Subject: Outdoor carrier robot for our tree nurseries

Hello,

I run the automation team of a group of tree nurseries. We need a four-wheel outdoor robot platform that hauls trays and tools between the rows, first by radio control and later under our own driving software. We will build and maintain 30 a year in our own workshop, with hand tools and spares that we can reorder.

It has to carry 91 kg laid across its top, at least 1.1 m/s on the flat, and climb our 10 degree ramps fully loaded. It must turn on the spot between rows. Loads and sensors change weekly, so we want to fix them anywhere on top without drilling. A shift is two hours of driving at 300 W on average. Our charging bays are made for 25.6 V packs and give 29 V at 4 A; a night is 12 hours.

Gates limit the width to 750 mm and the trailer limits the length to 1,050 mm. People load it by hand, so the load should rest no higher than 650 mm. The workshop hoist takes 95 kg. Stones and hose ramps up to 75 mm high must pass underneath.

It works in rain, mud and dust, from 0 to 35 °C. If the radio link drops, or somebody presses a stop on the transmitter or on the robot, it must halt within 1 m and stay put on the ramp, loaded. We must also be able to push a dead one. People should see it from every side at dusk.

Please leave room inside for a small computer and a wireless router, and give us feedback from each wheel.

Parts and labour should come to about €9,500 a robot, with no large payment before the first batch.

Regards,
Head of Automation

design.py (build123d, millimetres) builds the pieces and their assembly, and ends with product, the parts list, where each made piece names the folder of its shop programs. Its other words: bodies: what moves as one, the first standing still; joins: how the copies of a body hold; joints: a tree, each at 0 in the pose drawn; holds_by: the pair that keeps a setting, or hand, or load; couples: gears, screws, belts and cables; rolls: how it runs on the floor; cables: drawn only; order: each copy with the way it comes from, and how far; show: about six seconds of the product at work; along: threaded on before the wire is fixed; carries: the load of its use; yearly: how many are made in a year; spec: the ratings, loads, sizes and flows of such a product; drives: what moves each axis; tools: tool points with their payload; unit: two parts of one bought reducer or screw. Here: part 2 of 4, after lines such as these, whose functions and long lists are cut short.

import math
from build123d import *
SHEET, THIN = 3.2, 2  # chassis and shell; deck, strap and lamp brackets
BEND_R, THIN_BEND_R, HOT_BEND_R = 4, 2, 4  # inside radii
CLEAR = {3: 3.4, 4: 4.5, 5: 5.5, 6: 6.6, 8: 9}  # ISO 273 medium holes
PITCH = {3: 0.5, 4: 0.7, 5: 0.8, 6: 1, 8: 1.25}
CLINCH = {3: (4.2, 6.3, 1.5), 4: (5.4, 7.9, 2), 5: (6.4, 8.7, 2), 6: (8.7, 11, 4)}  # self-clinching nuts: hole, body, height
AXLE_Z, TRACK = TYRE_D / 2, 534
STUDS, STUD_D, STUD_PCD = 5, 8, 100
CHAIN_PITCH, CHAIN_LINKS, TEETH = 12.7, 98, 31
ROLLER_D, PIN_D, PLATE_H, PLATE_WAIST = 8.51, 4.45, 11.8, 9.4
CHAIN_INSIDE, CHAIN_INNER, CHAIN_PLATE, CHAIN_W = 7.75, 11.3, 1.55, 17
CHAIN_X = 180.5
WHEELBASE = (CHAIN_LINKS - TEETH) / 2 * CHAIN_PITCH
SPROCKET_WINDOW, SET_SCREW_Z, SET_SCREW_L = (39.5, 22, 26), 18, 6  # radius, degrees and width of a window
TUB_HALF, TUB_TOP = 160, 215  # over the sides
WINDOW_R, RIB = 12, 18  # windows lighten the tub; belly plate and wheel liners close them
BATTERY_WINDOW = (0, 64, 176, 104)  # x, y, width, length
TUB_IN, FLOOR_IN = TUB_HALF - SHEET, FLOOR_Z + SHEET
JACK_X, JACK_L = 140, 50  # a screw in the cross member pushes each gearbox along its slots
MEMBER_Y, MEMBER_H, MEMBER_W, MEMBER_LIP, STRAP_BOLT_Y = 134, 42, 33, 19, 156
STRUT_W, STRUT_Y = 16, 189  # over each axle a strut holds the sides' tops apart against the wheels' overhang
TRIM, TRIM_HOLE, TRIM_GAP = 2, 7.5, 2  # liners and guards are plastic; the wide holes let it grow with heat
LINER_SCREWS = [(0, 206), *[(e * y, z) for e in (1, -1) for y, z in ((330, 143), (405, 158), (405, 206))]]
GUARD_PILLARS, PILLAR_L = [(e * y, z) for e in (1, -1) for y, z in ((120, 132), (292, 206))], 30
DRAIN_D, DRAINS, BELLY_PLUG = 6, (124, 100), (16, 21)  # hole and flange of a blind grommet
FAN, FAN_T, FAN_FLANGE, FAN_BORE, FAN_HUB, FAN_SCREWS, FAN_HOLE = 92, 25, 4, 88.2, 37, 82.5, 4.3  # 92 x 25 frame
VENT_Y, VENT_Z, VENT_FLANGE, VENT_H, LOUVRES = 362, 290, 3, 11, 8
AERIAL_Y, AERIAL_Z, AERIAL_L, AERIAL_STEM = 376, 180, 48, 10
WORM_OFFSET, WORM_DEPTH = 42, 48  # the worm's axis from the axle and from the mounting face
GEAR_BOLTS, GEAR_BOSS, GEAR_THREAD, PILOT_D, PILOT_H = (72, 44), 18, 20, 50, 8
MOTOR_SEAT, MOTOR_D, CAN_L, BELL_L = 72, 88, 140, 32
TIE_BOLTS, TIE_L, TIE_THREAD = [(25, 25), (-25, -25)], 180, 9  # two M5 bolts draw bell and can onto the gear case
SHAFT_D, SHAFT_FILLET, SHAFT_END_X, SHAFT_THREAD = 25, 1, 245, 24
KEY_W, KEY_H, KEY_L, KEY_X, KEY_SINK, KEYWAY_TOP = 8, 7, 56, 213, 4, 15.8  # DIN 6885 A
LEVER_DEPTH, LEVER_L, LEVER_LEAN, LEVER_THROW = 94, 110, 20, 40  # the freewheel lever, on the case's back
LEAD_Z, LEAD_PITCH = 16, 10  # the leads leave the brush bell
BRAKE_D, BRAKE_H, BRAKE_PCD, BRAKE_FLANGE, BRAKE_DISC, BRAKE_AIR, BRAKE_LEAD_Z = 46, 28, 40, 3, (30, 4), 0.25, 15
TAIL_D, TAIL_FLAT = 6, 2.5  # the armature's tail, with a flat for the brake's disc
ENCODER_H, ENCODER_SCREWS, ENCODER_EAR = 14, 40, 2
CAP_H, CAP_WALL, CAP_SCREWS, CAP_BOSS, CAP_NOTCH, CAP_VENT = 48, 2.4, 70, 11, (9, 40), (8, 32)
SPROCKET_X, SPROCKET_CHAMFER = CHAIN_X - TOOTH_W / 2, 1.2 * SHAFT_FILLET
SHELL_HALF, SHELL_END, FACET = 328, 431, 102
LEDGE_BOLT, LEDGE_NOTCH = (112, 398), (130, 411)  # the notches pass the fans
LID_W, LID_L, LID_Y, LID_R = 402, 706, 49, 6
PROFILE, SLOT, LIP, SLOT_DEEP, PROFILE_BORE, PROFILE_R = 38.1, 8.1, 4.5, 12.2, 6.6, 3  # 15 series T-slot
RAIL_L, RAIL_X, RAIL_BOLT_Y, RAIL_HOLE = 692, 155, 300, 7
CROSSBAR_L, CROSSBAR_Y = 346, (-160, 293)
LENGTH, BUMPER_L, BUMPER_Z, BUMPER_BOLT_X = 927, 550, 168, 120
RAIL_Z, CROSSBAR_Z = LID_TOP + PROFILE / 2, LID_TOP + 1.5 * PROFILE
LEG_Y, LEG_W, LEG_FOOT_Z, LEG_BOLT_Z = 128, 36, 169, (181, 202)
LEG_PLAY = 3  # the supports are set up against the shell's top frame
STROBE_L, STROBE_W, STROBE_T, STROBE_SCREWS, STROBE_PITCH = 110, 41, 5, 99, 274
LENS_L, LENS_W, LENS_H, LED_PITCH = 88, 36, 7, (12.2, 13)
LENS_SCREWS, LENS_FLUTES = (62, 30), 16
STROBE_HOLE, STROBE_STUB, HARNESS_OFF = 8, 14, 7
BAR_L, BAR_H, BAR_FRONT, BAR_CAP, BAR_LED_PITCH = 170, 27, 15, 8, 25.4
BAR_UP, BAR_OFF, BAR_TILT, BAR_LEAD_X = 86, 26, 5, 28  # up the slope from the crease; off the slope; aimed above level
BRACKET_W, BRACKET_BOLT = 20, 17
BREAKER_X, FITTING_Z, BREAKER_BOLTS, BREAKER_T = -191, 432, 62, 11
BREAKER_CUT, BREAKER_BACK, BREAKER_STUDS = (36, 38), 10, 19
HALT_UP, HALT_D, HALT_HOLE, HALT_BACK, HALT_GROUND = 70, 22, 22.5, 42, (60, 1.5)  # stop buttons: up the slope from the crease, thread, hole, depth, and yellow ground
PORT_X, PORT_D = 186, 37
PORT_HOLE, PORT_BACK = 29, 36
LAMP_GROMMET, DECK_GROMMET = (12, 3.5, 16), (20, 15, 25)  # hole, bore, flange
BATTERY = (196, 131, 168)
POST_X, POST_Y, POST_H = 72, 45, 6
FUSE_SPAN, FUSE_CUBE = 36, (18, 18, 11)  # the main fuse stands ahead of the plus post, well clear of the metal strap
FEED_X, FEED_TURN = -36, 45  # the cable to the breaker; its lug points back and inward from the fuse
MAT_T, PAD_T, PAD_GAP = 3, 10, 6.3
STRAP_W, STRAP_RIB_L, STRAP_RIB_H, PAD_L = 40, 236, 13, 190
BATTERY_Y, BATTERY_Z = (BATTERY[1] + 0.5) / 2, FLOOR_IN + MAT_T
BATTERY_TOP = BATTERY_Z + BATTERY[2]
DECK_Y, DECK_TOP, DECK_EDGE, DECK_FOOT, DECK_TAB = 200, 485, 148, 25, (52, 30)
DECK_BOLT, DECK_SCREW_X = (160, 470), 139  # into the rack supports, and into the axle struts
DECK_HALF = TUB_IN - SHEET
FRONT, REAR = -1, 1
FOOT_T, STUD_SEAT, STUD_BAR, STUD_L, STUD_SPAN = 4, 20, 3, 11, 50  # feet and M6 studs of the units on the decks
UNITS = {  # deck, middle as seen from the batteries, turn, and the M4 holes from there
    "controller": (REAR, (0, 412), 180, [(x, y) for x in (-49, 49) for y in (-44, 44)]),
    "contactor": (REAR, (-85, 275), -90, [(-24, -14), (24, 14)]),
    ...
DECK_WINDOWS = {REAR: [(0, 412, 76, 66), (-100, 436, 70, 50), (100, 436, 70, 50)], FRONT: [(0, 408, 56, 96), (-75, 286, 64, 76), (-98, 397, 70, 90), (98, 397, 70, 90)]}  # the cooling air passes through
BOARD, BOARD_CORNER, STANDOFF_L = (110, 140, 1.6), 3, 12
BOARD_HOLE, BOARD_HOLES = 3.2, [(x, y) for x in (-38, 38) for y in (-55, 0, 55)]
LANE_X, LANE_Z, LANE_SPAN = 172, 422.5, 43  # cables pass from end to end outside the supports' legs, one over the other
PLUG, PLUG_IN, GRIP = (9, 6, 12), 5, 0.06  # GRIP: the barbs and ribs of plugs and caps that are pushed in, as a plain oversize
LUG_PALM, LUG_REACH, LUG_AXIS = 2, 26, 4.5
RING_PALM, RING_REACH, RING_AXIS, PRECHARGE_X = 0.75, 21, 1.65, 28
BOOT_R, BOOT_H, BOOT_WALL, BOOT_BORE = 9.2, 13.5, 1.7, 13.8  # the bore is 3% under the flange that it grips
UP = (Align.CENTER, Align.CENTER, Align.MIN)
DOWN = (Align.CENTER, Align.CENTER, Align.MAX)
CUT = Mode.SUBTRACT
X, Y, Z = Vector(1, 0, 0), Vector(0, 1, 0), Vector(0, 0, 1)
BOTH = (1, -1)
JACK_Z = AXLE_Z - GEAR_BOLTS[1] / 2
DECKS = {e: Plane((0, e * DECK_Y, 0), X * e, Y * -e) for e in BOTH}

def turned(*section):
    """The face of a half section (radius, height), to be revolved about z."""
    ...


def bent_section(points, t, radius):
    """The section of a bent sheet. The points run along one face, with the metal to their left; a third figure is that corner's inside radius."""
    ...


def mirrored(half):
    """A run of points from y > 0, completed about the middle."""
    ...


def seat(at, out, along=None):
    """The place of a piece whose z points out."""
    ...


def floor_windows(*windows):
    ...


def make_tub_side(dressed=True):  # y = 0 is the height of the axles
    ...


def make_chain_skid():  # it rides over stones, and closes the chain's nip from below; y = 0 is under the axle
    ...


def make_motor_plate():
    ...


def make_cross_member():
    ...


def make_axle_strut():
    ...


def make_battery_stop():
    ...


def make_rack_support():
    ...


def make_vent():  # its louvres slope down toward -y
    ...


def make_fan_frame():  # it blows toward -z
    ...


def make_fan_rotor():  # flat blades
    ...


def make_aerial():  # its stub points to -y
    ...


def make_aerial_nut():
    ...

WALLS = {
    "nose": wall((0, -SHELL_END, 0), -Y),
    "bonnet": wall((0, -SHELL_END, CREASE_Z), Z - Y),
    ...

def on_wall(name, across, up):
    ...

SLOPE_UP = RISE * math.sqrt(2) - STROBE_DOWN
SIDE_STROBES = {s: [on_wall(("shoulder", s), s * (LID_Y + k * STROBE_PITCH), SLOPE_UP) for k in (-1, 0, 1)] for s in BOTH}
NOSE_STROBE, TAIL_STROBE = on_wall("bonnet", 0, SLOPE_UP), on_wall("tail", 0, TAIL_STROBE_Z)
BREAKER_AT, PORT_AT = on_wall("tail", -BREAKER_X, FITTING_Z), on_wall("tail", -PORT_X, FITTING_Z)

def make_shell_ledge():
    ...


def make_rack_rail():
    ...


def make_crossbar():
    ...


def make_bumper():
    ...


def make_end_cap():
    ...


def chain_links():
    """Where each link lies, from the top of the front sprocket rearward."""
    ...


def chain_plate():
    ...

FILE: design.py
def make_chain():
    with BuildPart() as inner:
        extrude(chain_plate(), amount=CHAIN_INNER / 2, both=True)
        Box(3 * CHAIN_PITCH, 2 * PLATE_H, CHAIN_INSIDE, mode=CUT)
        with GridLocations(CHAIN_PITCH, 0, 2, 1):
            Cylinder(ROLLER_D / 2, CHAIN_INSIDE)
            Cylinder(PIN_D / 2 + 0.04, CHAIN_W, mode=CUT)
    with BuildPart() as outer:
        extrude(chain_plate(), amount=CHAIN_INNER / 2 + 0.05 + CHAIN_PLATE, both=True)
        Box(3 * CHAIN_PITCH, 2 * PLATE_H, CHAIN_INNER + 0.1, mode=CUT)
        with GridLocations(CHAIN_PITCH, 0, 2, 1):
            Cylinder(PIN_D / 2, CHAIN_W)
    links = inner.part.solid(), outer.part.solid()
    return Part(Compound([links[k % 2].moved(place) for k, place in enumerate(chain_links())]).wrapped)


def make_key():
    with BuildPart() as key:
        with BuildSketch():
            SlotOverall(KEY_L, KEY_W)
        extrude(amount=KEY_H)
        chamfer(key.edges().group_by(Axis.Z)[0] + key.edges().group_by(Axis.Z)[-1], 0.3)
    return key.part


# ---------------------------------------------------------------- gearmotor, brake and encoder

OUTER_BEARING, INNER_BEARING, SHAFT_SEAL = (30, 55, 13), (20, 42, 12), (30, 42, 7)  # 6006, 6004, lip seal
WORM_BEARING, END_BEARING = (12, 32, 16), (8, 22, 7)  # a double-row 3201 takes the worm's thrust both ways, and the two 608 float
OUTER_BEARING_Z, INNER_BEARING_Z, WORM_BEARING_Z, WORM_END, WHEEL_SEAT = -14, -80, -18, -31, 23
BELL_TOP = CAN_L + BELL_L
BRAKE_SCREWS = [Vector(BRAKE_PCD / 2, 0).rotate(Axis.Z, angle) for angle in (60, 180, 300)]
ENCODER_EARS = [Vector(0, s * ENCODER_SCREWS / 2) for s in BOTH]
CAP_POSTS = [Vector(0, s * CAP_SCREWS / 2) for s in BOTH]


def tie_holes(hand):
    """Where the tie bolts enter a gear case."""
    return [Vector(hand * WORM_OFFSET + y, MOTOR_SEAT, x - WORM_DEPTH) for x, y in TIE_BOLTS]


def lever_stem(play):
    """The freewheel lever's stem, caught in the case by its collar; z = 0 is the top of the boss."""
    deep = LEVER_DEPTH + INNER_BEARING_Z - 2
    return turned((0, 0.5), (5 + play, 0.5), (5 + play, -deep), (8, -deep), (8, -deep - 1.5), (0, -deep - 1.5))


def make_gear_case(hand):
    """The mounting face is z = 0, the shaft points to +z and the motor to +y."""
    worm = Plane((hand * WORM_OFFSET, 0, -WORM_DEPTH), z_dir=Y, x_dir=X)
    with BuildPart() as case:
        revolve(turned((0, PILOT_H), (PILOT_D / 2 - 1, PILOT_H), (PILOT_D / 2, PILOT_H - 1), (PILOT_D / 2, 0), (40, 0), (40, -72), (27, -76), (25, -86), (10, -86), (10, -LEVER_DEPTH), (0, -LEVER_DEPTH)), Axis.Z)
        with GridLocations(*GEAR_BOLTS, 2, 2):
            Cylinder(GEAR_BOSS / 2, GEAR_THREAD + 8, align=DOWN)
        revolve(worm * turned((0, -38), (15, -38), (19, -30), (19, 32), (38, MOTOR_SEAT - 10), (0, MOTOR_SEAT - 10)), Axis(worm.origin, Y))
        with BuildSketch(worm.offset(MOTOR_SEAT)):
            RectangleRounded(MOTOR_D + 2, MOTOR_D + 2, 12)
        extrude(amount=-10)
        with BuildSketch(Plane.XY.offset(-WORM_DEPTH)):  # rib under the motor's flange
            Polygon((-hand * 22, 31), (hand * 30, 24), (hand * 30, MOTOR_SEAT - 9), (0, MOTOR_SEAT - 9), align=None)
        extrude(amount=3, both=True)
        outer, inner, upper, lower = OUTER_BEARING[1] / 2, INNER_BEARING[1] / 2, OUTER_BEARING_Z + OUTER_BEARING[2], INNER_BEARING_Z
        revolve(turned((0, PILOT_H), (SHAFT_SEAL[1] / 2, PILOT_H), (SHAFT_SEAL[1] / 2, upper), (outer, upper), (outer, -15), (35, -15), (35, -67), (inner, -67), (inner, lower), (15, lower), (15, lower - 2), (0, lower - 2)), Axis.Z, mode=CUT)
        revolve(seat((0, 0, -LEVER_DEPTH), -Z) * lever_stem(0.05), Axis.Z, mode=CUT)
        bore, low, high = WORM_BEARING[1] / 2, MOTOR_SEAT + WORM_BEARING_Z, MOTOR_SEAT + WORM_BEARING_Z + WORM_BEARING[2]
        revolve(worm * turned((0, WORM_END - 1), (8, WORM_END - 1), (8, WORM_END), (END_BEARING[1] / 2, WORM_END), (END_BEARING[1] / 2, -22), (13, -22), (13, 36), (23, low - 5), (13.5, low - 5), (13.5, low),
                              (bore, low), (bore, high), (13.5, high), (13.5, MOTOR_SEAT), (0, MOTOR_SEAT)), Axis(worm.origin, Y), mode=CUT)
        with GridLocations(*GEAR_BOLTS, 2, 2):
            Cylinder(4, GEAR_THREAD, align=DOWN, mode=CUT)
        with Locations(*[seat(p, Y) for p in tie_holes(hand)]):
            Cylinder(2.5, TIE_THREAD, align=DOWN, mode=CUT)
    return case.part


def make_freewheel_lever():  # thrown over, it parts shaft from worm wheel, so that the robot can be pushed; dog clutch and detent are left out
    with BuildPart() as lever:
        with BuildSketch(Plane.XY.offset(0.5)), Locations((LEVER_L / 2, 0)):
            SlotCenterToCenter(LEVER_L, 12)
        extrude(amount=3)
        revolve(lever_stem(0), Axis.Z)
        with Locations((LEVER_L, 0, 3.5)):
            Cylinder(6, 8, align=UP)  # knob
        fillet(lever.edges().group_by(Axis.Z)[-1], 2)
    return lever.part


def make_ring(bore, outside, width):
    """A sealed bearing or a lip seal, with its sunk faces."""
    a, b, rim = bore / 2, outside / 2, (outside - bore) / 8
    with BuildPart() as ring:
        revolve(turned((a, 0), (a + rim, 0), (a + rim, 0.5), (b - rim, 0.5), (b - rim, 0), (b, 0), (b, width), (b - rim, width), (b - rim, width - 0.5), (a + rim, width - 0.5), (a + rim, width), (a, width)), Axis.Z)
    return ring.part


def make_output_shaft():
    outer, inner, r = OUTER_BEARING[0] / 2 - 0.02, INNER_BEARING[0] / 2 - 0.02, SHAFT_D / 2 - 0.015
    front, back, shoulder, end = OUTER_BEARING_Z - 0.1, INNER_BEARING_Z + INNER_BEARING[2] + 0.1, SPROCKET_X - TUB_IN, SHAFT_END_X - TUB_IN
    with BuildPart() as shaft:
        with BuildSketch(Plane.XZ):
            Polygon((0, INNER_BEARING_Z), (inner, INNER_BEARING_Z), (inner, back), (WHEEL_SEAT / 2, back), (WHEEL_SEAT / 2, front - 8), (outer + 2.5, front - 2), (outer + 2.5, front), (outer, front), (outer, shoulder), (r, shoulder),
                    (r, end - 1), (r - 1, end), (4, end), (4, end - SHAFT_THREAD), (0, end - SHAFT_THREAD), align=None)
            fillet(vertices().sort_by_distance((r, shoulder))[0], SHAFT_FILLET)
        revolve(axis=Axis.Z)
        with BuildSketch(Plane.YZ.offset(SHAFT_D / 2 - KEY_SINK)), Locations((0, KEY_X - TUB_IN)):
            SlotOverall(KEY_L, KEY_W, rotation=90)
        extrude(amount=KEY_H, mode=CUT)
    return shaft.part


def make_worm_wheel():  # to its pitch circle, without teeth
    with BuildPart() as wheel:
        revolve(turned((WHEEL_SEAT / 2, -14), (17.5, -14), (17.5, -5), (26, -5), (26, -9), (31.8, -9), (31.8, 9), (26, 9), (26, 5), (17.5, 5), (17.5, 14), (WHEEL_SEAT / 2, 14)), Axis.Z)
    return wheel.part


def make_armature():  # with its worm, thrust nut, core, commutator and tail; z = 0 is the motor's seat
    journal, neck, tail, foot = END_BEARING[0] / 2 - 0.02, WORM_BEARING[0] / 2 - 0.02, TAIL_D / 2 - 0.02, WORM_END - MOTOR_SEAT
    low, high, tip = WORM_BEARING_Z - 0.05, WORM_BEARING_Z + WORM_BEARING[2] + 0.05, BELL_TOP + BRAKE_H + ENCODER_H - 3
    with BuildPart() as armature:
        revolve(turned((0, foot), (journal, foot), (journal, foot + 8), (neck, foot + 8), (neck, -20 - MOTOR_SEAT), (9.8, -20 - MOTOR_SEAT), (9.8, 20 - MOTOR_SEAT), (neck, 20 - MOTOR_SEAT),
                       (neck, low - 5), (8, low - 5), (8, low), (neck, low), (neck, high), (8, high), (8, 14), (24, 18), (26, 32), (30, 32), (30, 108), (26, 108), (24, 124), (15, 130),
                       (15, BELL_TOP - 14), (neck, BELL_TOP - 14), (neck, BELL_TOP - 12), (journal, BELL_TOP - 12), (journal, BELL_TOP), (tail, BELL_TOP), (tail, tip), (0, tip)), Axis.Z)
        with Locations((TAIL_FLAT - 0.02, 0, BELL_TOP + 2)):
            Box(TAIL_D, TAIL_D, tip, align=(Align.MIN, Align.CENTER, Align.MIN), mode=CUT)
    return armature.part


def make_motor_can():  # with its magnets
    r = MOTOR_D / 2
    with BuildPart() as can:
        revolve(turned((r - 3, 0), (r, 0), (r, CAN_L), (r - 3, CAN_L), (r - 3, 112), (31, 112), (31, 28), (r - 3, 28)), Axis.Z)
        with Locations(*TIE_BOLTS):
            Cylinder(CLEAR[5] / 2, CAN_L, align=UP, mode=CUT)
    return can.part


def make_brush_bell():
    r, seat_r = MOTOR_D / 2 + 1, END_BEARING[1] / 2
    with BuildPart() as bell:
        revolve(turned((r - 4, 0), (r, 0), (r, BELL_L), (5, BELL_L), (5, BELL_L - 4), (seat_r, BELL_L - 4), (seat_r, BELL_L - 11), (r - 4, BELL_L - 11)), Axis.Z)
        with Locations(Location((0, 0, 11), 45)), GridLocations(0, 67, 1, 2):
            Cylinder(7, 36, rotation=(90, 0, 0))  # brush holders with their caps
        with Locations((r, 0, LEAD_Z)):
            Box(6, 2 * LEAD_PITCH + 2, 12)  # sealed outlet of the leads
        with Locations(*TIE_BOLTS):
            Cylinder(CLEAR[5] / 2, BELL_L, align=UP, mode=CUT)
        with Locations((0, 0, BELL_L)):
            with Locations(*BRAKE_SCREWS):
                Cylinder(1.5, 9, align=DOWN, mode=CUT)
            with Locations(*CAP_POSTS):
                Cylinder(2, 9, align=DOWN, mode=CUT)
    return bell.part


def make_brake():  # flange, spacer sleeves, and the magnet with its springs and pressure plate; drawn released
    r, gap = BRAKE_D / 2, BRAKE_FLANGE + BRAKE_DISC[1] + BRAKE_AIR
    with BuildPart() as brake:
        revolve(turned((5.75, 0), (r, 0), (r, BRAKE_FLANGE), (5.75, BRAKE_FLANGE)), Axis.Z)
        with Locations(*BRAKE_SCREWS):
            Cylinder(2.5, gap + 1, align=UP)
        revolve(turned((5.75, gap), (r - 0.5, gap), (r - 0.5, gap + 2.5), (r, gap + 2.5), (r, BRAKE_H - 0.5), (r - 0.5, BRAKE_H), (5.75, BRAKE_H)), Axis.Z)
        with Locations(*BRAKE_SCREWS):
            Hole(1.6)
        with Locations((0, 0, BRAKE_H)), Locations(*ENCODER_EARS):
            Cylinder(1.5, 8, align=DOWN, mode=CUT)
    return brake.part


def make_brake_disc():  # it floats on the tail's flat
    with BuildPart() as disc:
        with Locations((0, 0, BRAKE_FLANGE + BRAKE_AIR / 2)):
            Cylinder(BRAKE_DISC[0] / 2, BRAKE_DISC[1], align=UP)
            Cylinder(5.25, 8, align=UP)
        with BuildSketch():
            Circle(TAIL_D / 2)
            with Locations((TAIL_FLAT, 0)):
                Rectangle(TAIL_D, TAIL_D, align=(Align.MIN, Align.CENTER), mode=CUT)
        extrude(amount=BRAKE_H, mode=CUT)
    return disc.part


def socket(height):
    """A keyed socket that stands height off its face."""
    with BuildPart() as body:
        Box(PLUG[0] + 3, PLUG[1] + 4, height, align=UP)
        with BuildSketch(Plane.XY.offset(height)):
            Rectangle(*PLUG[:2])
            with Locations((0, PLUG[1] / 2)):
                Rectangle(2, 2)
        extrude(amount=-PLUG_IN, mode=CUT)
    return body.part


def make_plug():  # z = 0 is the socket's mouth
    with BuildPart() as plug:
        with BuildSketch(Plane.XY.offset(-PLUG_IN)):
            Rectangle(PLUG[0] + GRIP, PLUG[1])
            with Locations((0, PLUG[1] / 2)):
                Rectangle(2, 2)
        extrude(amount=PLUG[2])
    return plug.part


SOCKET_H, PLUG_OUT = PLUG_IN + 1, PLUG[2] - PLUG_IN
ENCODER_PORT = seat((15, 0, ENCODER_H / 2), X, Y)


def make_encoder():
    with BuildPart() as encoder:
        Cylinder(15, ENCODER_H, align=UP)
        Box(15, 14, ENCODER_H, align=(Align.MIN, Align.CENTER, Align.MIN))
        with BuildSketch():
            SlotCenterToCenter(ENCODER_SCREWS, 9, rotation=90)
            with Locations(*ENCODER_EARS):
                Circle(CLEAR[3] / 2, mode=CUT)
        extrude(amount=ENCODER_EAR)
        with Locations(ENCODER_PORT):
            add(socket(SOCKET_H))
        revolve(turned((0, 0), (7, 0), (7, 3), (13, 3), (13, ENCODER_H - 2), (0, ENCODER_H - 2)), Axis.Z, mode=CUT)
    return encoder.part


def make_encoder_disc():  # its hub is bonded to the tail shaft with retaining compound
    r = TAIL_D / 2
    with BuildPart() as disc:
        revolve(turned((r, 1), (6.5, 1), (6.5, 6), (12.5, 6), (12.5, 7), (6.5, 7), (6.5, 10), (r, 10)), Axis.Z)
    return disc.part


def make_encoder_cap():  # over brake and encoder
    with BuildPart() as cap:
        Cylinder(MOTOR_D / 2, CAP_H, align=UP)
        chamfer(cap.edges().group_by(Axis.Z)[-1], 2)
        Cylinder(MOTOR_D / 2 - CAP_WALL, CAP_H - CAP_WALL, align=UP, mode=CUT)
        with BuildSketch():  # screw posts, tied to the wall
            with GridLocations(0, CAP_SCREWS + 2, 1, 2):
                SlotCenterToCenter(2, CAP_BOSS + 1, rotation=90)
        extrude(amount=CAP_H - CAP_WALL)
        with Locations(*CAP_POSTS):
            Cylinder(CLEAR[4] / 2, CAP_H, align=UP, mode=CUT)
        with Locations((MOTOR_D / 2, 0, 0)):
            Box(4 * CAP_WALL, *CAP_NOTCH, align=UP, mode=CUT)  # the cables' way out
        with PolarLocations(MOTOR_D / 2, 4, 45):
            Box(4 * CAP_WALL, *CAP_VENT, align=UP, mode=CUT)  # air for the brake's coil
    return cap.part


# ---------------------------------------------------------------- lamps, breaker and port

def make_strobe_bezel():  # with its base gasket as one
    with BuildPart() as bezel:
        with BuildSketch():
            Rectangle(STROBE_L, STROBE_W)
            SlotCenterToCenter(STROBE_L - 90, 90, mode=Mode.INTERSECT)  # bowed ends
            fillet(vertices().filter_by(lambda v: abs(v.Y) > STROBE_W / 2 - 0.01), 6)
        extrude(amount=STROBE_T)
        chamfer(bezel.edges().group_by(Axis.Z)[-1], 1.5)
        with GridLocations(STROBE_SCREWS, 0, 2, 1):
            Hole(CLEAR[3] / 2)
        Cylinder(STROBE_HOLE / 2 - 0.3, STROBE_STUB, align=DOWN)  # the leads' boot
    return bezel.part


def make_strobe_lens():
    with BuildPart() as lens:
        with BuildSketch():
            SlotOverall(LENS_L, LENS_W)
        extrude(amount=LENS_H)
        fillet(lens.edges().group_by(Axis.Z)[-1], 3.5)
        with BuildSketch():
            SlotOverall(LENS_L - 4, LENS_W - 4)
        extrude(amount=LENS_H - 2, mode=CUT)
        with Locations((0, 0, LENS_H - 3.5)), GridLocations(LED_PITCH[0] / 3, 0, LENS_FLUTES, 1):
            Cylinder(1.9, LENS_W - 12, rotation=(90, 0, 0), mode=CUT)  # flutes, which spread the light
        with GridLocations(*LENS_SCREWS, 2, 2):
            Cylinder(1.6, LENS_H, align=UP, mode=CUT)
    return lens.part


def make_strobe_reflector():  # with the four bright screws of the lens
    with BuildPart() as reflector:
        with BuildSketch():
            SlotOverall(LENS_L - 4.4, LENS_W - 4.4)
        extrude(amount=4.5)
        with Locations((0, 0, 0.5)), GridLocations(*LED_PITCH, 6, 2):
            Cone(2.4, 5.4, 4, align=UP, mode=CUT)
            Cylinder(1.6, 1.6, align=UP)  # LED
        with GridLocations(*LENS_SCREWS, 2, 2):
            Cylinder(1.5, 5.2, align=UP)
    return reflector.part


BAR_WINDOW = (BAR_L - 2 * BAR_CAP - 2, 16)
BAR_FACE = Plane.XZ.offset(BAR_FRONT)
BAR_SCREWS = [(k * 45, s * 11) for k in (-1.5, -0.5, 0.5, 1.5) for s in BOTH]
BAR_OUTLET = seat((BAR_LEAD_X, 0, 0), (Y - Z).rotate(Axis.X, BAR_TILT))


def make_light_bar():  # x is the pivot's axis, the light goes to -y
    half, body = BAR_H / 2, BAR_L / 2 - BAR_CAP
    with BuildPart() as bar:
        with BuildSketch(Plane.YZ):  # finned extrusion
            with BuildLine():
                Polyline((5, 2.5 - half), (5, -half), (-BAR_FRONT, -half), (-BAR_FRONT, half), (5, half), (5, half - 2.5), (13, half - 2.5))
                ThreePointArc((13, half - 2.5), (23, 0), (13, 2.5 - half))
                Line((13, 2.5 - half), (5, 2.5 - half))
            make_face()
            with Locations((11, 0)), GridLocations(0, 4.8, 1, 4):
                Rectangle(20, 2.6, align=(Align.MIN, Align.CENTER), mode=CUT)
        extrude(amount=body, both=True)
        for s in BOTH:  # cast end caps, ribbed at the front
            with BuildSketch(Plane.YZ.offset(s * body)):
                with BuildLine():
                    FilletPolyline((6, -half - 1.5), (-BAR_FRONT - 1.5, -half - 1.5), (-BAR_FRONT - 1.5, half + 1.5), (6, half + 1.5), radius=4)
                    ThreePointArc((6, half + 1.5), (24, 0), (6, -half - 1.5))
                make_face()
            extrude(amount=BAR_CAP, dir=X * s)
            with Locations(*[(s * BAR_L / 2, -BAR_FRONT, 3.6 * k) for k in range(-2, 3)]):
                Box(10, 7, 1.6, mode=CUT)
            with Locations((s * BAR_L / 2, 0, 0)):
                Cylinder(3, 24, rotation=(0, 90, 0), mode=CUT)  # M6 pivot
        with BuildSketch(BAR_FACE):
            RectangleRounded(*BAR_WINDOW, 3)
        extrude(amount=-10, mode=CUT)
        with Locations(BAR_OUTLET):
            Cylinder(4, BAR_OFF - 6, align=UP)  # the lead's boot
    return bar.part


def make_light_bar_reflectors():  # six cups, and the bright screws of face and end caps
    with BuildPart() as cups:
        with Locations(BAR_FACE.offset(-10)), GridLocations(BAR_LED_PITCH, 0, 6, 1):
            Cone(4.5, 7.8, 7.5, align=UP)
            with Locations((0, 0, 1.5)):
                Cone(3, 7.2, 6, align=UP, mode=CUT)
                Cylinder(1.8, 2, align=UP)
        with Locations(BAR_FACE.offset(-10)), GridLocations(BAR_LED_PITCH, 0, 5, 1):
            Cylinder(2, 5, align=UP)
        with Locations(BAR_FACE), Locations(*BAR_SCREWS):
            Cone(2.5, 1.6, 1.6, align=UP)
        with Locations(*[seat((s * BAR_L / 2, y, z), X * s) for s in BOTH for y, z in ((-7, 11.5), (-7, -11.5), (16, 4))]):
            Cone(2.5, 1.6, 1.6, align=UP)
    return cups.part


def make_light_bar_lens():
    with BuildPart() as lens:
        with BuildSketch(BAR_FACE.offset(-2.5)):
            RectangleRounded(*BAR_WINDOW, 3)
        extrude(amount=1.5)
    return lens.part


def make_lamp_bracket():
    with BuildPart() as bracket:
        with BuildSketch(Plane.XZ):
            add(bent_section([(0, BAR_OFF + BRACKET_W), (0, 0), (BRACKET_BOLT + BRACKET_W, 0)], THIN, THIN_BEND_R))
        extrude(amount=BRACKET_W / 2, both=True)
        for plane, hole, way in ((Plane.XY, (BRACKET_BOLT, 0), 0), (Plane.YZ, (0, BAR_OFF), 90)):  # round ends and holes of foot and ear
            with BuildSketch(plane), Locations(Location(hole, way)):
                Rectangle(2 * BRACKET_W, 2 * BRACKET_W, align=(Align.MIN, Align.CENTER))
                Circle(BRACKET_W / 2, mode=CUT)
                Circle(CLEAR[6] / 2)
            extrude(amount=THIN, mode=CUT)
    return bracket.part


def key_stems():
    """The stems of trip button and reset lever, each caught in the case by its collar."""
    with BuildPart() as stems:
        with Locations((13, 0, BREAKER_T + 11), (-8.5, -14.5, BREAKER_T + 3)):
            Cylinder(1.6, 5, align=DOWN)
            with Locations((0, 0, -3)):
                Cylinder(3, 2, align=DOWN)
    return stems.part


def make_breaker():  # with its panel gasket as one
    with BuildPart() as breaker:
        for half, r, height in (([(8, -43), (30.5, -18), (30.5, 18), (8, 43)], 8, 6), ([(5, -39), (24, -19), (24, 19), (5, 39)], 5, BREAKER_T)):
            with BuildSketch():
                Polygon(*mirrored(half), align=None)
                fillet(vertices(), r)
            extrude(amount=height, dir=Z)
            chamfer(breaker.faces().sort_by(Axis.Z)[-1].edges(), 1)
        with BuildSketch():
            RectangleRounded(47, 42, 3)
        extrude(amount=BREAKER_T + 3)
        with BuildSketch():
            RectangleRounded(45, 15, 5)
        extrude(amount=BREAKER_T + 11)
        fillet(breaker.faces().sort_by(Axis.Z)[-1].edges(), 2)
        with Locations((0, 0, BREAKER_T + 3)), GridLocations(39, 34, 2, 2):
            Cylinder(2.4, 4, mode=CUT)  # rivets
        add(key_stems(), mode=CUT)
        with BuildSketch():
            RectangleRounded(BREAKER_CUT[0] - 1, BREAKER_CUT[1] - 1, 4)
        extrude(amount=-BREAKER_BACK)
        with GridLocations(0, BREAKER_STUDS, 1, 2):
            Cylinder(3, BREAKER_BACK + STUD_L, align=DOWN)
        with GridLocations(0, BREAKER_BOLTS, 1, 2):
            Hole(CLEAR[6] / 2)
    return breaker.part


def make_breaker_keys():  # trip button and reset lever
    with BuildPart() as keys:
        with BuildSketch(Plane.XY.offset(BREAKER_T + 11)), Locations((13, 0)):
            SlotOverall(8, 5)
        extrude(amount=7)
        with BuildSketch(Plane.XY.offset(BREAKER_T + 3)):
            Polygon((-19, -7.5), (-8, -19), (-4, -15.5), (-11, -7.5), align=None)
        extrude(amount=7, dir=Z)
        add(key_stems())
    return keys.part


def make_stop_button():  # head, collar, gasket and contact as one
    r = HALT_D / 2
    with BuildPart() as button:
        revolve(turned((0, -HALT_BACK), (r - 1, -HALT_BACK), (r - 1, -20), (r, -20), (r, 0), (15, 0), (15, 8), (12, 8), (12, 14), (20, 14), (20, 22), (16, 28), (0, 28)), Axis.Z)
    return button.part


def make_stop_nut():
    with BuildPart() as nut:
        add(hexagon(27, 5))
        Hole(HALT_D / 2)
    return nut.part


def make_charge_port():  # with its gasket as one
    with BuildPart() as port:
        revolve(turned((0, -PORT_BACK), (12, -PORT_BACK), (12, -24), (14, -24), (14, 0), (PORT_D / 2, 0), (PORT_D / 2, 3), (10.5, 3), (10.5, -18), (0, -18)), Axis.Z)
        with Locations((0, 0, -18)):
            Cylinder(8, 13, align=UP)  # its three sockets lie sunk in the insert, out of a finger's reach
            with PolarLocations(5, 3):
                Cylinder(1.25, 13, align=UP, mode=CUT)
    return port.part


def make_port_cap():
    with BuildPart() as cap:
        Cylinder(PORT_D / 2 - 0.5, 4.5, align=UP)
        fillet(cap.edges().group_by(Axis.Z)[-1], 1.5)
        with BuildSketch(), Locations((0, -PORT_D / 2)):
            RectangleRounded(11, 14, 2.5)  # pull tab
        extrude(amount=2.5)
        with BuildSketch(Plane.YZ), Locations((PORT_D / 2 + 3, 1)):
            SlotOverall(11, 7)  # hinge strap
            with Locations((-5, -3)):
                Rectangle(5, 4, mode=CUT)
        extrude(amount=3.5, both=True)
        Cylinder(10.5 + GRIP / 2, 4, align=DOWN)
    return cap.part


def make_port_nut():
    with BuildPart() as nut:
        with BuildSketch():
            RegularPolygon(17, 8, major_radius=False)
            Circle(14, mode=CUT)
        extrude(amount=7)
    return nut.part


# ---------------------------------------------------------------- batteries and electrics

def make_battery():
    with BuildPart() as battery:
        Box(*BATTERY, align=UP)
        fillet(battery.edges().filter_by(Axis.Z), 6)
        chamfer(battery.edges().group_by(Axis.Z)[-1], 2)
        with Locations((0, POST_Y, BATTERY[2])), GridLocations(2 * POST_X, 0, 2, 1):
            Cylinder(9, POST_H, align=UP)
            with Locations((0, 0, POST_H)):
                Cylinder(3, 12, align=DOWN, mode=CUT)  # M6 inserts
    return battery.part


def make_battery_mat():  # it lies on the floor's ribs
    with BuildPart() as mat:
        with BuildSketch():
            RectangleRounded(BATTERY[0], 2 * MEMBER_Y - 10, 8)
            add(floor_windows(BATTERY_WINDOW), mode=CUT)
        extrude(amount=MAT_T)
    return mat.part


def make_strap_pad():
    with BuildPart() as pad:
        with BuildSketch():
            RectangleRounded(STRAP_W - 2, PAD_L, 3)
        extrude(amount=PAD_T)
    return pad.part


STRAP_Z = FLOOR_IN + MEMBER_H
STRAP_H = BATTERY_TOP + PAD_GAP - STRAP_Z


def make_battery_strap():
    leg, toe, rib = MEMBER_Y + 1, MEMBER_Y + MEMBER_W, STRAP_W / 2 + THIN + THIN_BEND_R
    with BuildPart() as strap:
        with BuildSketch(Plane.YZ):
            add(bent_section(mirrored([(leg, STRAP_H), (leg, 0), (toe, 0)]), THIN, THIN_BEND_R))
        extrude(amount=STRAP_W / 2, both=True)
        fillet(strap.edges().filter_by(Axis.Z).filter_by(lambda e: abs(e.center().Y) > toe - 0.01), 5)
        with BuildSketch(Plane.XZ):  # two ribs keep it from bowing on its pad
            add(bent_section(mirrored([(rib, STRAP_H), (rib, STRAP_H + STRAP_RIB_H)]), THIN, THIN_BEND_R))
        extrude(amount=STRAP_RIB_L / 2, both=True)
        with GridLocations(0, 2 * STRAP_BOLT_Y, 1, 2):
            Cylinder(CLEAR[6] / 2, 4 * THIN, mode=CUT)
    return strap.part


POST_Z = BATTERY_TOP + POST_H
UNIT_AT = {name: Location(at, turn) for name, (_, at, turn, _) in UNITS.items()}
UNIT_SCREWS = {e: [UNIT_AT[name] * Pos(*p) for name, (deck, _, _, holes) in UNITS.items() if deck == e for p in holes] for e in BOTH}
BOARD_SCREWS = [UNIT_AT["board"] * Pos(*p) for p in BOARD_HOLES]
FEEDS = [Pos(FEED_X, POST_Z + LUG_PALM + FUSE_CUBE[2] + LUG_AXIS), Pos(0, UNIT_AT["contactor"].position.Y)]  # to the breaker, and back


def deck_plate(e):
    """z = 0 is a deck's face, and y the height. Its foot stands on an axle strut, and its tabs reach the rack supports."""
    tab_l, tab_h = DECK_TAB
    with BuildPart() as deck:
        with BuildSketch(Plane.YZ):
            add(bent_section([(TUB_TOP, DECK_FOOT), (TUB_TOP, -THIN), (DECK_TOP, -THIN)], THIN, THIN_BEND_R))
        extrude(amount=DECK_EDGE, both=True)
        fillet(deck.edges().filter_by(Axis.Y).group_by(Axis.Z)[-1], 5)
        with BuildSketch(Plane.XZ.offset(-DECK_TOP)):
            add(bent_section(mirrored([(DECK_HALF, -THIN), (DECK_HALF, tab_l)]), THIN, THIN_BEND_R))
        extrude(amount=tab_h)
        fillet(deck.edges().filter_by(Axis.X).group_by(Axis.Z)[-1], 8)
        with BuildSketch(Plane.YZ), Locations((DECK_BOLT[1], DECK_Y - DECK_BOLT[0])):
            SlotCenterToCenter(LEG_PLAY, CLEAR[6])
        extrude(amount=TUB_HALF, both=True, mode=CUT)
        with Locations((0, TUB_TOP, DECK_Y - STRUT_Y)), GridLocations(2 * DECK_SCREW_X, 0, 2, 1):
            Cylinder(CLEAR[5] / 2, 4 * THIN, rotation=(90, 0, 0), mode=CUT)
        with BuildSketch():
            for x, y, width, height in DECK_WINDOWS[e]:
                with Locations((x, y)):
                    RectangleRounded(width, height, WINDOW_R)
        extrude(amount=-THIN, mode=CUT)
        with Locations(*UNIT_SCREWS[e]):
            Hole(CLINCH[4][0] / 2)
    return deck.part


def make_deck():  # the rear one, for the motor current
    with BuildPart() as deck:
        add(deck_plate(REAR))
        with Locations(*FEEDS):
            Hole(DECK_GROMMET[0] / 2)
    return deck.part


def make_front_deck():  # for board, computer and radios
    with BuildPart() as deck:
        add(deck_plate(FRONT))
        with Locations(*BOARD_SCREWS):
            Hole(CLINCH[3][0] / 2)
    return deck.part


def make_power_board():  # its lamp is read with the lid off
    with BuildPart() as board:
        with BuildSketch():
            RectangleRounded(*BOARD[:2], BOARD_CORNER)
            with Locations(*BOARD_HOLES):
                Circle(BOARD_HOLE / 2, mode=CUT)
        extrude(amount=BOARD[2])
    return board.part


def feet(name):
    """The base of a unit on a deck: a pad round each screw, joined to the middle."""
    with BuildSketch() as base:
        for x, y in UNITS[name][-1]:
            with Locations((x / 2, y)):
                SlotCenterToCenter(abs(x), 12)
        with Locations(*UNITS[name][-1]):
            Circle(CLEAR[4] / 2, mode=CUT)
    return base.sketch


CONTROLLER, CONTROLLER_TOP, MOTOR_ENTRY_Z, SUPPLY_BLOCK = (110, 100), 12, 15, (48, 18, 19)
MOTOR_ENTRIES, SUPPLY_ENTRY_X = {FRONT: (-15, -26), REAR: (7, -4)}, 15
CONTROLLER_PORTS = {name: seat((side * 34, y, CONTROLLER_TOP), Z, X) for name, (side, y) in
                    {(1, -1): (-1, -38), (1, 1): (-1, -8), (-1, -1): (1, -38), (-1, 1): (1, -8), "board": (1, 22), "usb": (-1, 22)}.items()}
COMPUTER, ROUTER, RECEIVER_BOX, SHUNT, COIL_H = (104, 100, 40), (64, 84, 24), (24, 46, 14), (44, 56, 30), 44
COMPUTER_PORTS = {name: seat((x, COMPUTER[1] / 2, 20), Y, X) for name, x in (("supply", -28), ("usb", -12), ("network", 4))}
ROUTER_PORTS = {name: seat((x, ROUTER[1] / 2, 13), Y, X) for name, x in (("network", 7), ("supply", 22))}
COIL_PORT, RECEIVER_PORT = seat((-19, 0, 34), -X, Y), seat((0, -15, RECEIVER_BOX[2]), Z, X)
COAX_H, COAX = 8, {"router": [(24, y, ROUTER[2]) for y in (10, -15)], "receiver": [(x, 15, RECEIVER_BOX[2]) for x in (-5, 5)]}  # SMA sockets
CONTACTOR_SPAN, BUS_SCREWS, BLADE_FUSE = 60, (16, 27), (14, 34, 16)
CONTACTOR_STUDS, BUS_STUDS = [e * CONTACTOR_SPAN / 2 for e in BOTH], [0, -STUD_SPAN / 2]


def make_controller():
    with BuildPart() as controller:
        with BuildSketch():
            RectangleRounded(*CONTROLLER, 4)
            with Locations(*UNITS["controller"][-1]):
                Circle(CLEAR[4] / 2, mode=CUT)
        extrude(amount=FOOT_T)
        Box(CONTROLLER[0] - 26, CONTROLLER[1] - 4, CONTROLLER_TOP, align=UP)
        with Locations((0, -5, CONTROLLER_TOP)), GridLocations(6, 0, 9, 1):
            Box(2, 50, 20, align=UP)  # heat sink
        for port in CONTROLLER_PORTS.values():
            with Locations(port):
                add(socket(SOCKET_H))
    return controller.part


def make_controller_terminals():
    side, rear = CONTROLLER[0] / 2, CONTROLLER[1] / 2
    with BuildPart() as blocks:
        for s in BOTH:
            with Locations(*[(s * (side - 6.5), y, FOOT_T) for pair in MOTOR_ENTRIES.values() for y in pair]):
                Box(13, 11, 20, align=UP)
                with Locations((0, 0, 20)):
                    Cylinder(3, 4, mode=CUT)
        with Locations((0, rear - SUPPLY_BLOCK[1] / 2, CONTROLLER_TOP)):
            Box(*SUPPLY_BLOCK, align=UP)
            with Locations((0, 0, SUPPLY_BLOCK[2])), GridLocations(2 * SUPPLY_ENTRY_X, 0, 2, 1):
                Cylinder(4.5, 3, mode=CUT)
    return blocks.part


def make_shunt_regulator():  # its resistor lies in the finned block
    with BuildPart() as shunt:
        Box(*SHUNT, align=UP)
        with Locations((0, 0, SHUNT[2])), GridLocations(7, 0, 5, 1):
            Box(4, SHUNT[1], 24, mode=CUT)
        extrude(feet("shunt"), amount=FOOT_T)
    return shunt.part


def make_computer():
    with BuildPart() as computer:
        Box(*COMPUTER, align=UP)
        fillet(computer.edges().filter_by(Axis.Z), 6)
        with Locations((0, 0, COMPUTER[2])), GridLocations(8, 0, 11, 1):
            Box(4, COMPUTER[1], 16, mode=CUT)  # cooling fins
        extrude(feet("computer"), amount=FOOT_T)
        for port in COMPUTER_PORTS.values():
            with Locations(port):
                add(socket(SOCKET_H))
    return computer.part


def make_router():
    with BuildPart() as router:
        Box(*ROUTER, align=UP)
        fillet(router.edges().filter_by(Axis.Z), 3)
        extrude(feet("router"), amount=FOOT_T)
        with Locations(*COAX["router"]):
            Cylinder(4, COAX_H, align=UP)
        for port in ROUTER_PORTS.values():
            with Locations(port):
                add(socket(SOCKET_H))
    return router.part


def make_receiver():
    with BuildPart() as receiver:
        Box(*RECEIVER_BOX, align=UP)
        fillet(receiver.edges().filter_by(Axis.Z), 3)
        with Locations(*COAX["receiver"]):
            Cylinder(4, COAX_H, align=UP)
        with Locations(RECEIVER_PORT):
            add(socket(SOCKET_H))
    return receiver.part


def studs(places, length):
    """M6 studs through a bar; their heads are moulded into the block under it."""
    with BuildPart() as metal:
        with Locations((0, 0, STUD_SEAT)):
            Box(16, length, STUD_BAR, align=DOWN)
        with Locations(*[(0, y, 6) for y in places]):
            Box(10, 10, 4, align=UP)
            Cylinder(3, STUD_SEAT + STUD_L - 6, align=UP)
    return metal.part


def stud_block(name, length, places):
    with BuildPart() as block:
        Box(24, length, STUD_SEAT - STUD_BAR, align=UP)
        fillet(block.edges().filter_by(Axis.Z), 4)
        extrude(feet(name), amount=FOOT_T)
        add(studs(places, length), mode=CUT)
    return block.part

def make_contactor():
    with BuildPart() as contactor:
        add(stud_block("contactor", CONTACTOR_SPAN + 20, CONTACTOR_STUDS))
        Cylinder(19, COIL_H, align=UP)
        with Locations(COIL_PORT):
            Box(PLUG[0] + 3, PLUG[1] + 4, 4, align=DOWN)
            add(socket(SOCKET_H))
    return contactor.part


def make_contactor_stud():
    return studs([0], 16)


def make_fuse_holder():  # a bar on the plus post, with an insulated stud through the fuse
    with BuildPart() as holder:
        with BuildSketch():
            with Locations((FUSE_SPAN / 2, 0)):
                SlotCenterToCenter(FUSE_SPAN, 13)
            with Locations((FUSE_SPAN, 0)):
                RectangleRounded(*FUSE_CUBE[:2], 2)
            Circle(3.2, mode=CUT)
        extrude(amount=LUG_PALM)
        with Locations((FUSE_SPAN, 0)):
            Cylinder(3, LUG_PALM + FUSE_CUBE[2] + STUD_L, align=UP)
            Cylinder(8, POST_H - 1, align=DOWN)
    return holder.part


def make_main_fuse():
    with BuildPart() as fuse:
        Box(*FUSE_CUBE, align=UP)
        fillet(fuse.edges().filter_by(Axis.Z), 2)
        Hole(3.2)
    return fuse.part


def make_bus_base():
    return stud_block("bus", STUD_SPAN + 22, BUS_STUDS)


def make_bus_bar():
    with BuildPart() as bar:
        add(studs(BUS_STUDS, STUD_SPAN + 18))
        with Locations(*[(0, y, STUD_SEAT) for y in BUS_SCREWS]):
            Cylinder(3.5, 3, align=UP)  # M4 screws for the light wires
    return bar.part


def make_blade_fuse():
    with BuildPart() as holder:
        Box(*BLADE_FUSE, align=UP)
        extrude(feet("charge fuse"), amount=FOOT_T)
    return holder.part


def ring_palm(reach):
    """An M6 ring, with its neck along x."""
    with BuildPart() as palm:
        Cylinder(5.8, RING_PALM, align=UP)
        Box(reach, 2.8, RING_PALM, align=(Align.MIN, Align.CENTER, Align.MIN))
        Hole(3.2)
    return palm.part


def make_ring_terminal():
    with BuildPart() as ring:
        add(ring_palm(12))
        with Locations(seat((RING_REACH, 0, RING_AXIS), -X)):
            Cylinder(2.15, 10, align=UP)  # barrel and sleeve
    return ring.part


def make_precharge_lead():  # it bridges the contactor's studs
    with BuildPart() as lead:
        with Locations(*[(0, y) for y in CONTACTOR_STUDS]):
            add(ring_palm(PRECHARGE_X + 1.4))
        with Locations(seat((PRECHARGE_X, 0, RING_PALM), Y)):
            Cylinder(1.2, CONTACTOR_SPAN)
            Cylinder(4.5, 44)  # resistor and diode in their sleeve
    return lead.part


def make_lug():
    with BuildPart() as lug:
        with BuildSketch(), Locations((4, 0)):
            SlotOverall(21, 13)
        extrude(amount=LUG_PALM)
        with Locations(seat((LUG_REACH, 0, LUG_AXIS), -X)):
            Cylinder(LUG_AXIS, 15, align=UP)
        Hole(3.2)
    return lug.part


def make_terminal_boot():  # it is pushed over the flange of a terminal's bolt or nut; z = 0 is the lug's seat
    wide, high, ahead = 13.6, 2 * LUG_AXIS + 0.3, (Align.MIN, Align.CENTER, Align.MIN)
    with BuildPart() as boot:
        Cylinder(BOOT_R, BOOT_H, align=UP)
        fillet(boot.edges().group_by(Axis.Z)[-1], 1.5)
        Box(LUG_REACH, wide + 2 * BOOT_WALL, high + BOOT_WALL, align=ahead)
        Cylinder(BOOT_BORE / 2, BOOT_H - BOOT_WALL, align=UP, mode=CUT)
        Box(LUG_REACH, wide, LUG_PALM + 0.2, align=ahead, mode=CUT)
        with Locations((BOOT_R, 0)):
            Box(LUG_REACH, wide, high, align=ahead, mode=CUT)
        with PolarLocations(0, 3, 90, 270):
            Box(BOOT_R + 1, 3.4, 4, align=ahead, mode=CUT)  # slits for a light wire's ring
    return boot.part


def make_belly_plug():  # a blind grommet; z = 0 is the plate's outside
    r, flange = BELLY_PLUG[0] / 2, BELLY_PLUG[1] / 2
    with BuildPart() as plug:
        revolve(turned((0, -1.5), (flange - 1, -1.5), (flange, 0), (r, 0), (r, SHEET), (r + 0.8, SHEET), (r - 0.5, SHEET + 2.5), (r - 1.5, SHEET + 2.5), (r - 1.5, 0), (0, 0)), Axis.Z)
    return plug.part


def make_grommet(hole, bore, flange, panel):
    with BuildPart() as grommet:
        revolve(turned((bore / 2, 2), (flange / 2, 2), (flange / 2, 0), (hole / 2, 0), (hole / 2, -panel), (hole / 2 + 0.8, -panel), (hole / 2 - 0.5, -panel - 2.5), (bore / 2, -panel - 2.5)), Axis.Z)
        fillet(grommet.edges().group_by(Axis.Z)[-1], 0.7)
    return grommet.part


def make_tie_mount(base, off, d, span=0):
    """A stick-on base with its tie drawn round one cable, or round a row whose outer ones lie span apart; they run along x."""
    with BuildPart() as mount:
        Box(base, base, 2, align=UP)
        Box(8, 8, off - d / 2 - 0.6, align=UP)
        with BuildSketch(Plane.YZ), Locations((0, off)):
            SlotOverall(span + d + 3.2, d + 3)
            SlotOverall(span + d + 0.8, d + 0.6, mode=CUT)
        extrude(amount=1.8, both=True)
    return mount.part


# ---------------------------------------------------------------- fasteners

def shank(d, length):
    return turned((0, 0), (d / 2, 0), (d / 2, 0.6 * PITCH[d] - length), (d / 2 - 0.6 * PITCH[d], -length), (0, -length))


def hexagon(flats, height):
    with BuildPart() as head:
        with BuildSketch():
            RegularPolygon(flats / 2, 6, major_radius=False)
        extrude(amount=height)
        Cone(0.475 * flats + 1.732 * height, 0.475 * flats, height, align=UP, mode=Mode.INTERSECT)
    return head.part


def make_socket_screw(d, length):  # ISO 4762
    head, key = {3: (5.5, 2.5), 4: (7, 3), 5: (8.5, 4), 6: (10, 5), 8: (13, 6)}[d]
    with BuildPart() as screw:
        Cylinder(head / 2, d, align=UP)
        chamfer(screw.edges().group_by(Axis.Z)[-1], d / 10)
        revolve(shank(d, length), Axis.Z)
        with BuildSketch(Plane.XY.offset(d)):
            RegularPolygon(key / 2, 6, major_radius=False)
        extrude(amount=-0.55 * d, mode=CUT)
    return screw.part


def make_pan_screw(length):  # ISO 7045 M3
    with BuildPart() as screw:
        Cylinder(2.8, 2.4, align=UP)
        fillet(screw.edges().group_by(Axis.Z)[-1], 1.3)
        revolve(shank(3, length), Axis.Z)
        with Locations((0, 0, 2.4)):
            Box(2.8, 0.7, 2.6, mode=CUT)
            Box(0.7, 2.8, 2.6, mode=CUT)
    return screw.part


def make_button_screw(d, length, flange=0):  # ISO 7380; with a flange, ISO 7380-2
    r, k = 0.875 * d, 0.55 * d
    with BuildPart() as screw:
        with BuildSketch(Plane.XZ):
            with BuildLine():
                Polyline((0.4 * r, k), (0, k), (0, 0), (r, 0), (r, 0.15 * k))
                ThreePointArc((r, 0.15 * k), (0.74 * r, 0.66 * k), (0.4 * r, k))
            make_face()
        revolve(axis=Axis.Z)
        if flange:
            Cylinder(flange / 2, 0.9, align=UP)
        revolve(shank(d, length), Axis.Z)
        with BuildSketch(Plane.XY.offset(k)):
            RegularPolygon({5: 3, 6: 4, 8: 5}[d] / 2, 6, major_radius=False)
        extrude(amount=-0.6 * k, mode=CUT)
    return screw.part


def make_hex_bolt(d, length):  # ISO 4017
    with BuildPart() as bolt:
        add(hexagon(*{6: (10, 4), 8: (13, 5.3)}[d]))
        revolve(shank(d, length), Axis.Z)
    return bolt.part


def flanged(d, height):
    flats, flange = {6: (10, 14.2), 8: (13, 18)}[d]
    with BuildPart() as head:
        add(hexagon(flats, height))
        revolve(turned((0, 0), (flange / 2, 0), (flange / 2, 1.1), (flats / 2 - 0.5, 2.3), (0, 2.3)), Axis.Z)
    return head.part


def make_flange_bolt(d, length):  # DIN 6921
    with BuildPart() as bolt:
        add(flanged(d, {6: 6.6, 8: 8.1}[d]))
        revolve(shank(d, length), Axis.Z)
    return bolt.part


def make_flange_nut():  # DIN 6923 M6
    with BuildPart() as nut:
        add(flanged(6, 6))
        Hole(3)
    return nut.part


def make_lock_nut(d):  # ISO 10511
    flats, height, ring = {4: (7, 3.2, 1.8), 8: (13, 6.8, 2.4)}[d]
    with BuildPart() as nut:
        add(hexagon(flats, height))
        with Locations((0, 0, height)):
            Cone(0.47 * flats, 0.4 * flats, ring, align=UP)
        Hole(d / 2)
    return nut.part


def make_hex_nut():  # ISO 4032 M6
    with BuildPart() as nut:
        add(hexagon(10, 5.2))
        Hole(3)
    return nut.part


def make_set_screw():  # ISO 4026 M6
    with BuildPart() as screw:
        revolve(shank(6, SET_SCREW_L), Axis.Z)
        with BuildSketch():
            RegularPolygon(1.5, 6, major_radius=False)
        extrude(amount=-2.3, mode=CUT)
    return screw.part


def make_washer(bore, outside, t):
    with BuildPart() as washer:
        Cylinder(outside / 2, t, align=UP)
        Hole(bore / 2)
    return washer.part


def make_clinch_nut(d):
    hole, body, height = CLINCH[d]
    with BuildPart() as nut:
        revolve(turned((d / 2, -0.9), (hole / 2, -0.9), (hole / 2, 0), (body / 2, 0), (body / 2, height), (d / 2, height)), Axis.Z)
    return nut.part


def make_standoff(d, flats, length, stud, deep):
    with BuildPart() as standoff:
        add(hexagon(flats, length))
        revolve(shank(d, stud), Axis.Z)
        with Locations((0, 0, length)):
            Cylinder(d / 2, deep, align=DOWN, mode=CUT)
    return standoff.part


# ---------------------------------------------------------------- places

CORNERS = {"left front": (1, -1, 0), "left rear": (1, 1, -0.5), "right front": (-1, -1, -2), "right rear": (-1, 1, 2.5)}
SIDES = [(s, e) for s, e, _ in CORNERS.values()]


def axle(s, e, x):
    """On an axle, x from the middle: z points outward, y up."""
    return seat((s * x, e * WHEELBASE / 2, AXLE_Z), X * s, Y * s)


def wheels(x):
    """The same on each wheel, turned so that x points along its keyway."""
    return [seat((s * x, e * WHEELBASE / 2, AXLE_Z), X * s, Z.rotate(Axis.X, teeth * 360 / TEETH)) for s, e, teeth in CORNERS.values()]


def round_studs(x, flip=0):
    return [w * Rot(0, 0, (k + 0.5) * 360 / STUDS) * Pos(STUD_PCD / 2, 0) * Rot(flip, 0, 0) for w in wheels(x) for k in range(STUDS)]


def under(at):
    """Inside the shell or the tub, behind a place on its outside."""
    return behind(at, SHEET)


def on_deck(name):
    return DECKS[UNITS[name][0]].location * UNIT_AT[name]


def behind(at, t):
    """On the back of a sheet, behind a place on its face."""
    return at * Pos(0, 0, -t) * Rot(180, 0, 0)


GEARBOXES = [axle(s, e, TUB_IN) for s, e in SIDES]
MOTORS = [seat((s * (TUB_IN - WORM_DEPTH), e * (WHEELBASE / 2 + WORM_OFFSET), AXLE_Z + MOTOR_SEAT), Z, X * s) for s, e in SIDES]  # the leads point outward
TAILS = [m * Pos(0, 0, BELL_TOP) for m in MOTORS]
ENCODERS = [tail * Pos(0, 0, BRAKE_H) for tail in TAILS]
LEVERS = [seat((s * (TUB_IN - LEVER_DEPTH), e * WHEELBASE / 2, AXLE_Z), X * -s, Z.rotate(Axis.X, -e * LEVER_LEAN)) for s, e in SIDES]
JACKS = [seat((s * JACK_X, e * MEMBER_Y, JACK_Z), Y * -e, Z) for e in BOTH for s in BOTH]  # on the cross members' inner faces
JACK_OUT = JACK_L - ((WHEELBASE - GEAR_BOLTS[0] - GEAR_BOSS) / 2 - MEMBER_Y)  # their tips bear on the gear cases' bosses
VENTS, AERIALS = [[seat((s * (TUB_HALF + TRIM), e * y, z), X * s, Y * s) for s in BOTH for e in (FRONT, REAR)] for y, z in ((VENT_Y, VENT_Z), (AERIAL_Y, AERIAL_Z))]
FANS = [at * Pos(0, 0, -TRIM - FAN_T) for at in VENTS[::2]]
VENT_FIXINGS = [(at * corner, TRIM + FAN_FLANGE * (k % 2 == 0)) for k, at in enumerate(VENTS) for corner in GridLocations(FAN_SCREWS, FAN_SCREWS, 2, 2)]  # and what lies under each
TYRES = [seat((s * TRACK / 2, e * WHEELBASE / 2, AXLE_Z), X, -Z.rotate(Axis.X, -10)) for s, e in SIDES]  # all chevrons point forward
CHAINS = [seat((s * CHAIN_X, 0, AXLE_Z), X, Y) for s in BOTH]
STROBES = [*SIDE_STROBES[1], *SIDE_STROBES[-1], NOSE_STROBE, TAIL_STROBE]
STROBE_FIXINGS = [at * Pos(s * STROBE_SCREWS / 2, 0) for at in STROBES for s in BOTH]
BREAKER_FIXINGS = [BREAKER_AT * Pos(0, s * BREAKER_BOLTS / 2) for s in BOTH]
BAR_AT = Pos(on_wall("bonnet", 0, BAR_UP).position + WALLS["bonnet"].z_dir * BAR_OFF) * Rot(-BAR_TILT, 0, 0)
BRACKETS = [on_wall("bonnet", s * BAR_L / 2, BAR_UP) * Rot(0, 0, 90 - 90 * s) for s in BOTH]
LEG_FIXINGS = [(s, e * LEG_Y, z) for s in BOTH for e in BOTH for z in LEG_BOLT_Z]
DECK_FIXINGS = [(s, e * DECK_BOLT[0], DECK_BOLT[1]) for s in BOTH for e in BOTH]
STRUT_FIXINGS = [Pos(s * DECK_SCREW_X, e * STRUT_Y, TUB_TOP) for e in BOTH for s in BOTH]
FLANKS = [Rot(0, 0, 90 - 90 * s) for s in BOTH]
LINER_FIXINGS, GUARD_FIXINGS = [[seat((s * TUB_HALF, y, z), X * s, Y) for s in BOTH for y, z in places] for places in (LINER_SCREWS, GUARD_PILLARS)]
LEDGE_FIXINGS = [(s * LEDGE_BOLT[0], e * LEDGE_BOLT[1]) for e in BOTH for s in BOTH]
BUMPER_FIXINGS = [(s * BUMPER_BOLT_X, e) for e in (-1, 1) for s in BOTH]
UNIT_FIXINGS = [DECKS[e].location * at for e in BOTH for at in UNIT_SCREWS[e]]
BOARD_FIXINGS = [DECKS[FRONT].location * at for at in BOARD_SCREWS]
BARS = {"Rack rail": (RAIL_L, [Pos(s * RAIL_X, LID_Y, RAIL_Z) * Rot(0, 0, 90) for s in BOTH]),
        "Crossbar": (CROSSBAR_L, [Pos(0, y, CROSSBAR_Z) for y in CROSSBAR_Y]),
        "Bumper": (BUMPER_L, [Pos(0, e * (LENGTH - PROFILE) / 2, BUMPER_Z) for e in (-1, 1)])}
END_CAPS = [bar * seat((s * length / 2, 0, 0), X * s, Y) for length, places in BARS.values() for bar in places for s in BOTH]
FRONT_POSTS, REAR_POSTS = POST_Y - BATTERY_Y, POST_Y + BATTERY_Y  # plus is on the right
FUSE_AT = seat((-POST_X, REAR_POSTS, POST_Z), Z, -Y)


def on_stud(name, y, turn):
    return on_deck(name) * Location((0, y, STUD_SEAT), turn)


LUGS_AT = {  # seat, and the way that the cable leaves
    "pack minus": seat((POST_X, FRONT_POSTS, POST_Z), Z, X), "link plus": seat((-POST_X, FRONT_POSTS, POST_Z), Z, (2 * POST_X, 2 * BATTERY_Y, 0)),
    "link minus": seat((POST_X, REAR_POSTS, POST_Z), Z, (-2 * POST_X, -2 * BATTERY_Y, 0)), "pack plus": FUSE_AT * Location((FUSE_SPAN, 0, LUG_PALM + FUSE_CUBE[2]), 180 - FEED_TURN),
    "contactor in": on_stud("contactor", CONTACTOR_STUDS[0], 90), "contactor out": on_stud("contactor", CONTACTOR_STUDS[1], 180),
    "breaker in": seat((BREAKER_X, SHELL_END - BREAKER_BACK, FITTING_Z - BREAKER_STUDS / 2), -Y, X),
    "breaker out": seat((BREAKER_X, SHELL_END - BREAKER_BACK, FITTING_Z + BREAKER_STUDS / 2), -Y, X),
    "bus in": on_stud("bus", BUS_STUDS[1], 0), "bus out": on_stud("bus", BUS_STUDS[0], 180),
}
POSTS, STUD_LUGS = [*list(LUGS_AT.values())[:3], FUSE_AT], list(LUGS_AT)[3:]
BOOTS = POSTS + [LUGS_AT[name] for name in STUD_LUGS]
RINGS_AT = {"charge fuse": LUGS_AT["pack plus"] * Location((0, 0, LUG_PALM), 90), "board fuse": LUGS_AT["contactor in"] * Location((0, 0, LUG_PALM + RING_PALM), 90)}
RINGS_ON = {"pack plus": 1, "contactor in": 2, "contactor out": 1}  # between lug and nut
PLUGS = {**{("encoder", *corner): at * ENCODER_PORT for corner, at in zip(SIDES, ENCODERS)},
         **{("controller", name): on_deck("controller") * port for name, port in CONTROLLER_PORTS.items()}, ("contactor",): on_deck("contactor") * COIL_PORT,
         **{("computer", name): on_deck("computer") * port for name, port in COMPUTER_PORTS.items()},
         **{("router", name): on_deck("router") * port for name, port in ROUTER_PORTS.items()}, ("receiver",): on_deck("receiver") * RECEIVER_PORT}
LANE_TIES = [seat((s * TUB_IN, e * LEG_Y, LANE_Z), X * s, Y) for s in BOTH for e in BOTH]
LAMP_TIES = [under(on_wall(("shoulder", s), s * (LID_Y + k * STROBE_PITCH / 2), SLOPE_UP)) for s in BOTH for k in BOTH]
MAIN_TIE = under(on_wall("tail", 110, FITTING_Z))

if __name__ == "__main__":
    tub_side, motor_plate, cross_member, battery_stop, rack_support = make_tub_side(), make_motor_plate(), make_cross_member(), make_battery_stop(), make_rack_support()
    strut, ledge, bracket, rail, crossbar, bumper, end_cap = make_axle_strut(), make_shell_ledge(), make_lamp_bracket(), make_rack_rail(), make_crossbar(), make_bumper(), make_end_cap()
    right_case, left_case, output_shaft, worm_wheel = make_gear_case(1), make_gear_case(-1), make_output_shaft(), make_worm_wheel()
    outer_bearing, inner_bearing, worm_bearing, end_bearing, seal = [make_ring(*sizes) for sizes in (OUTER_BEARING, INNER_BEARING, WORM_BEARING, END_BEARING, SHAFT_SEAL)]
    can, bell, armature, encoder, disc, encoder_cap = make_motor_can(), make_brush_bell(), make_armature(), make_encoder(), make_encoder_disc(), make_encoder_cap()
    brake, brake_disc, brake_screw, lever, skid, jack_screw, hex_nut = make_brake(), make_brake_disc(), make_socket_screw(3, 35), make_freewheel_lever(), make_chain_skid(), make_hex_bolt(6, JACK_L), make_hex_nut()
    vent, fan_frame, fan_rotor, vent_screw, vent_nut, aerial, aerial_nut = make_vent(), make_fan_frame(), make_fan_rotor(), make_socket_screw(4, 16), make_lock_nut(4), make_aerial(), make_aerial_nut()
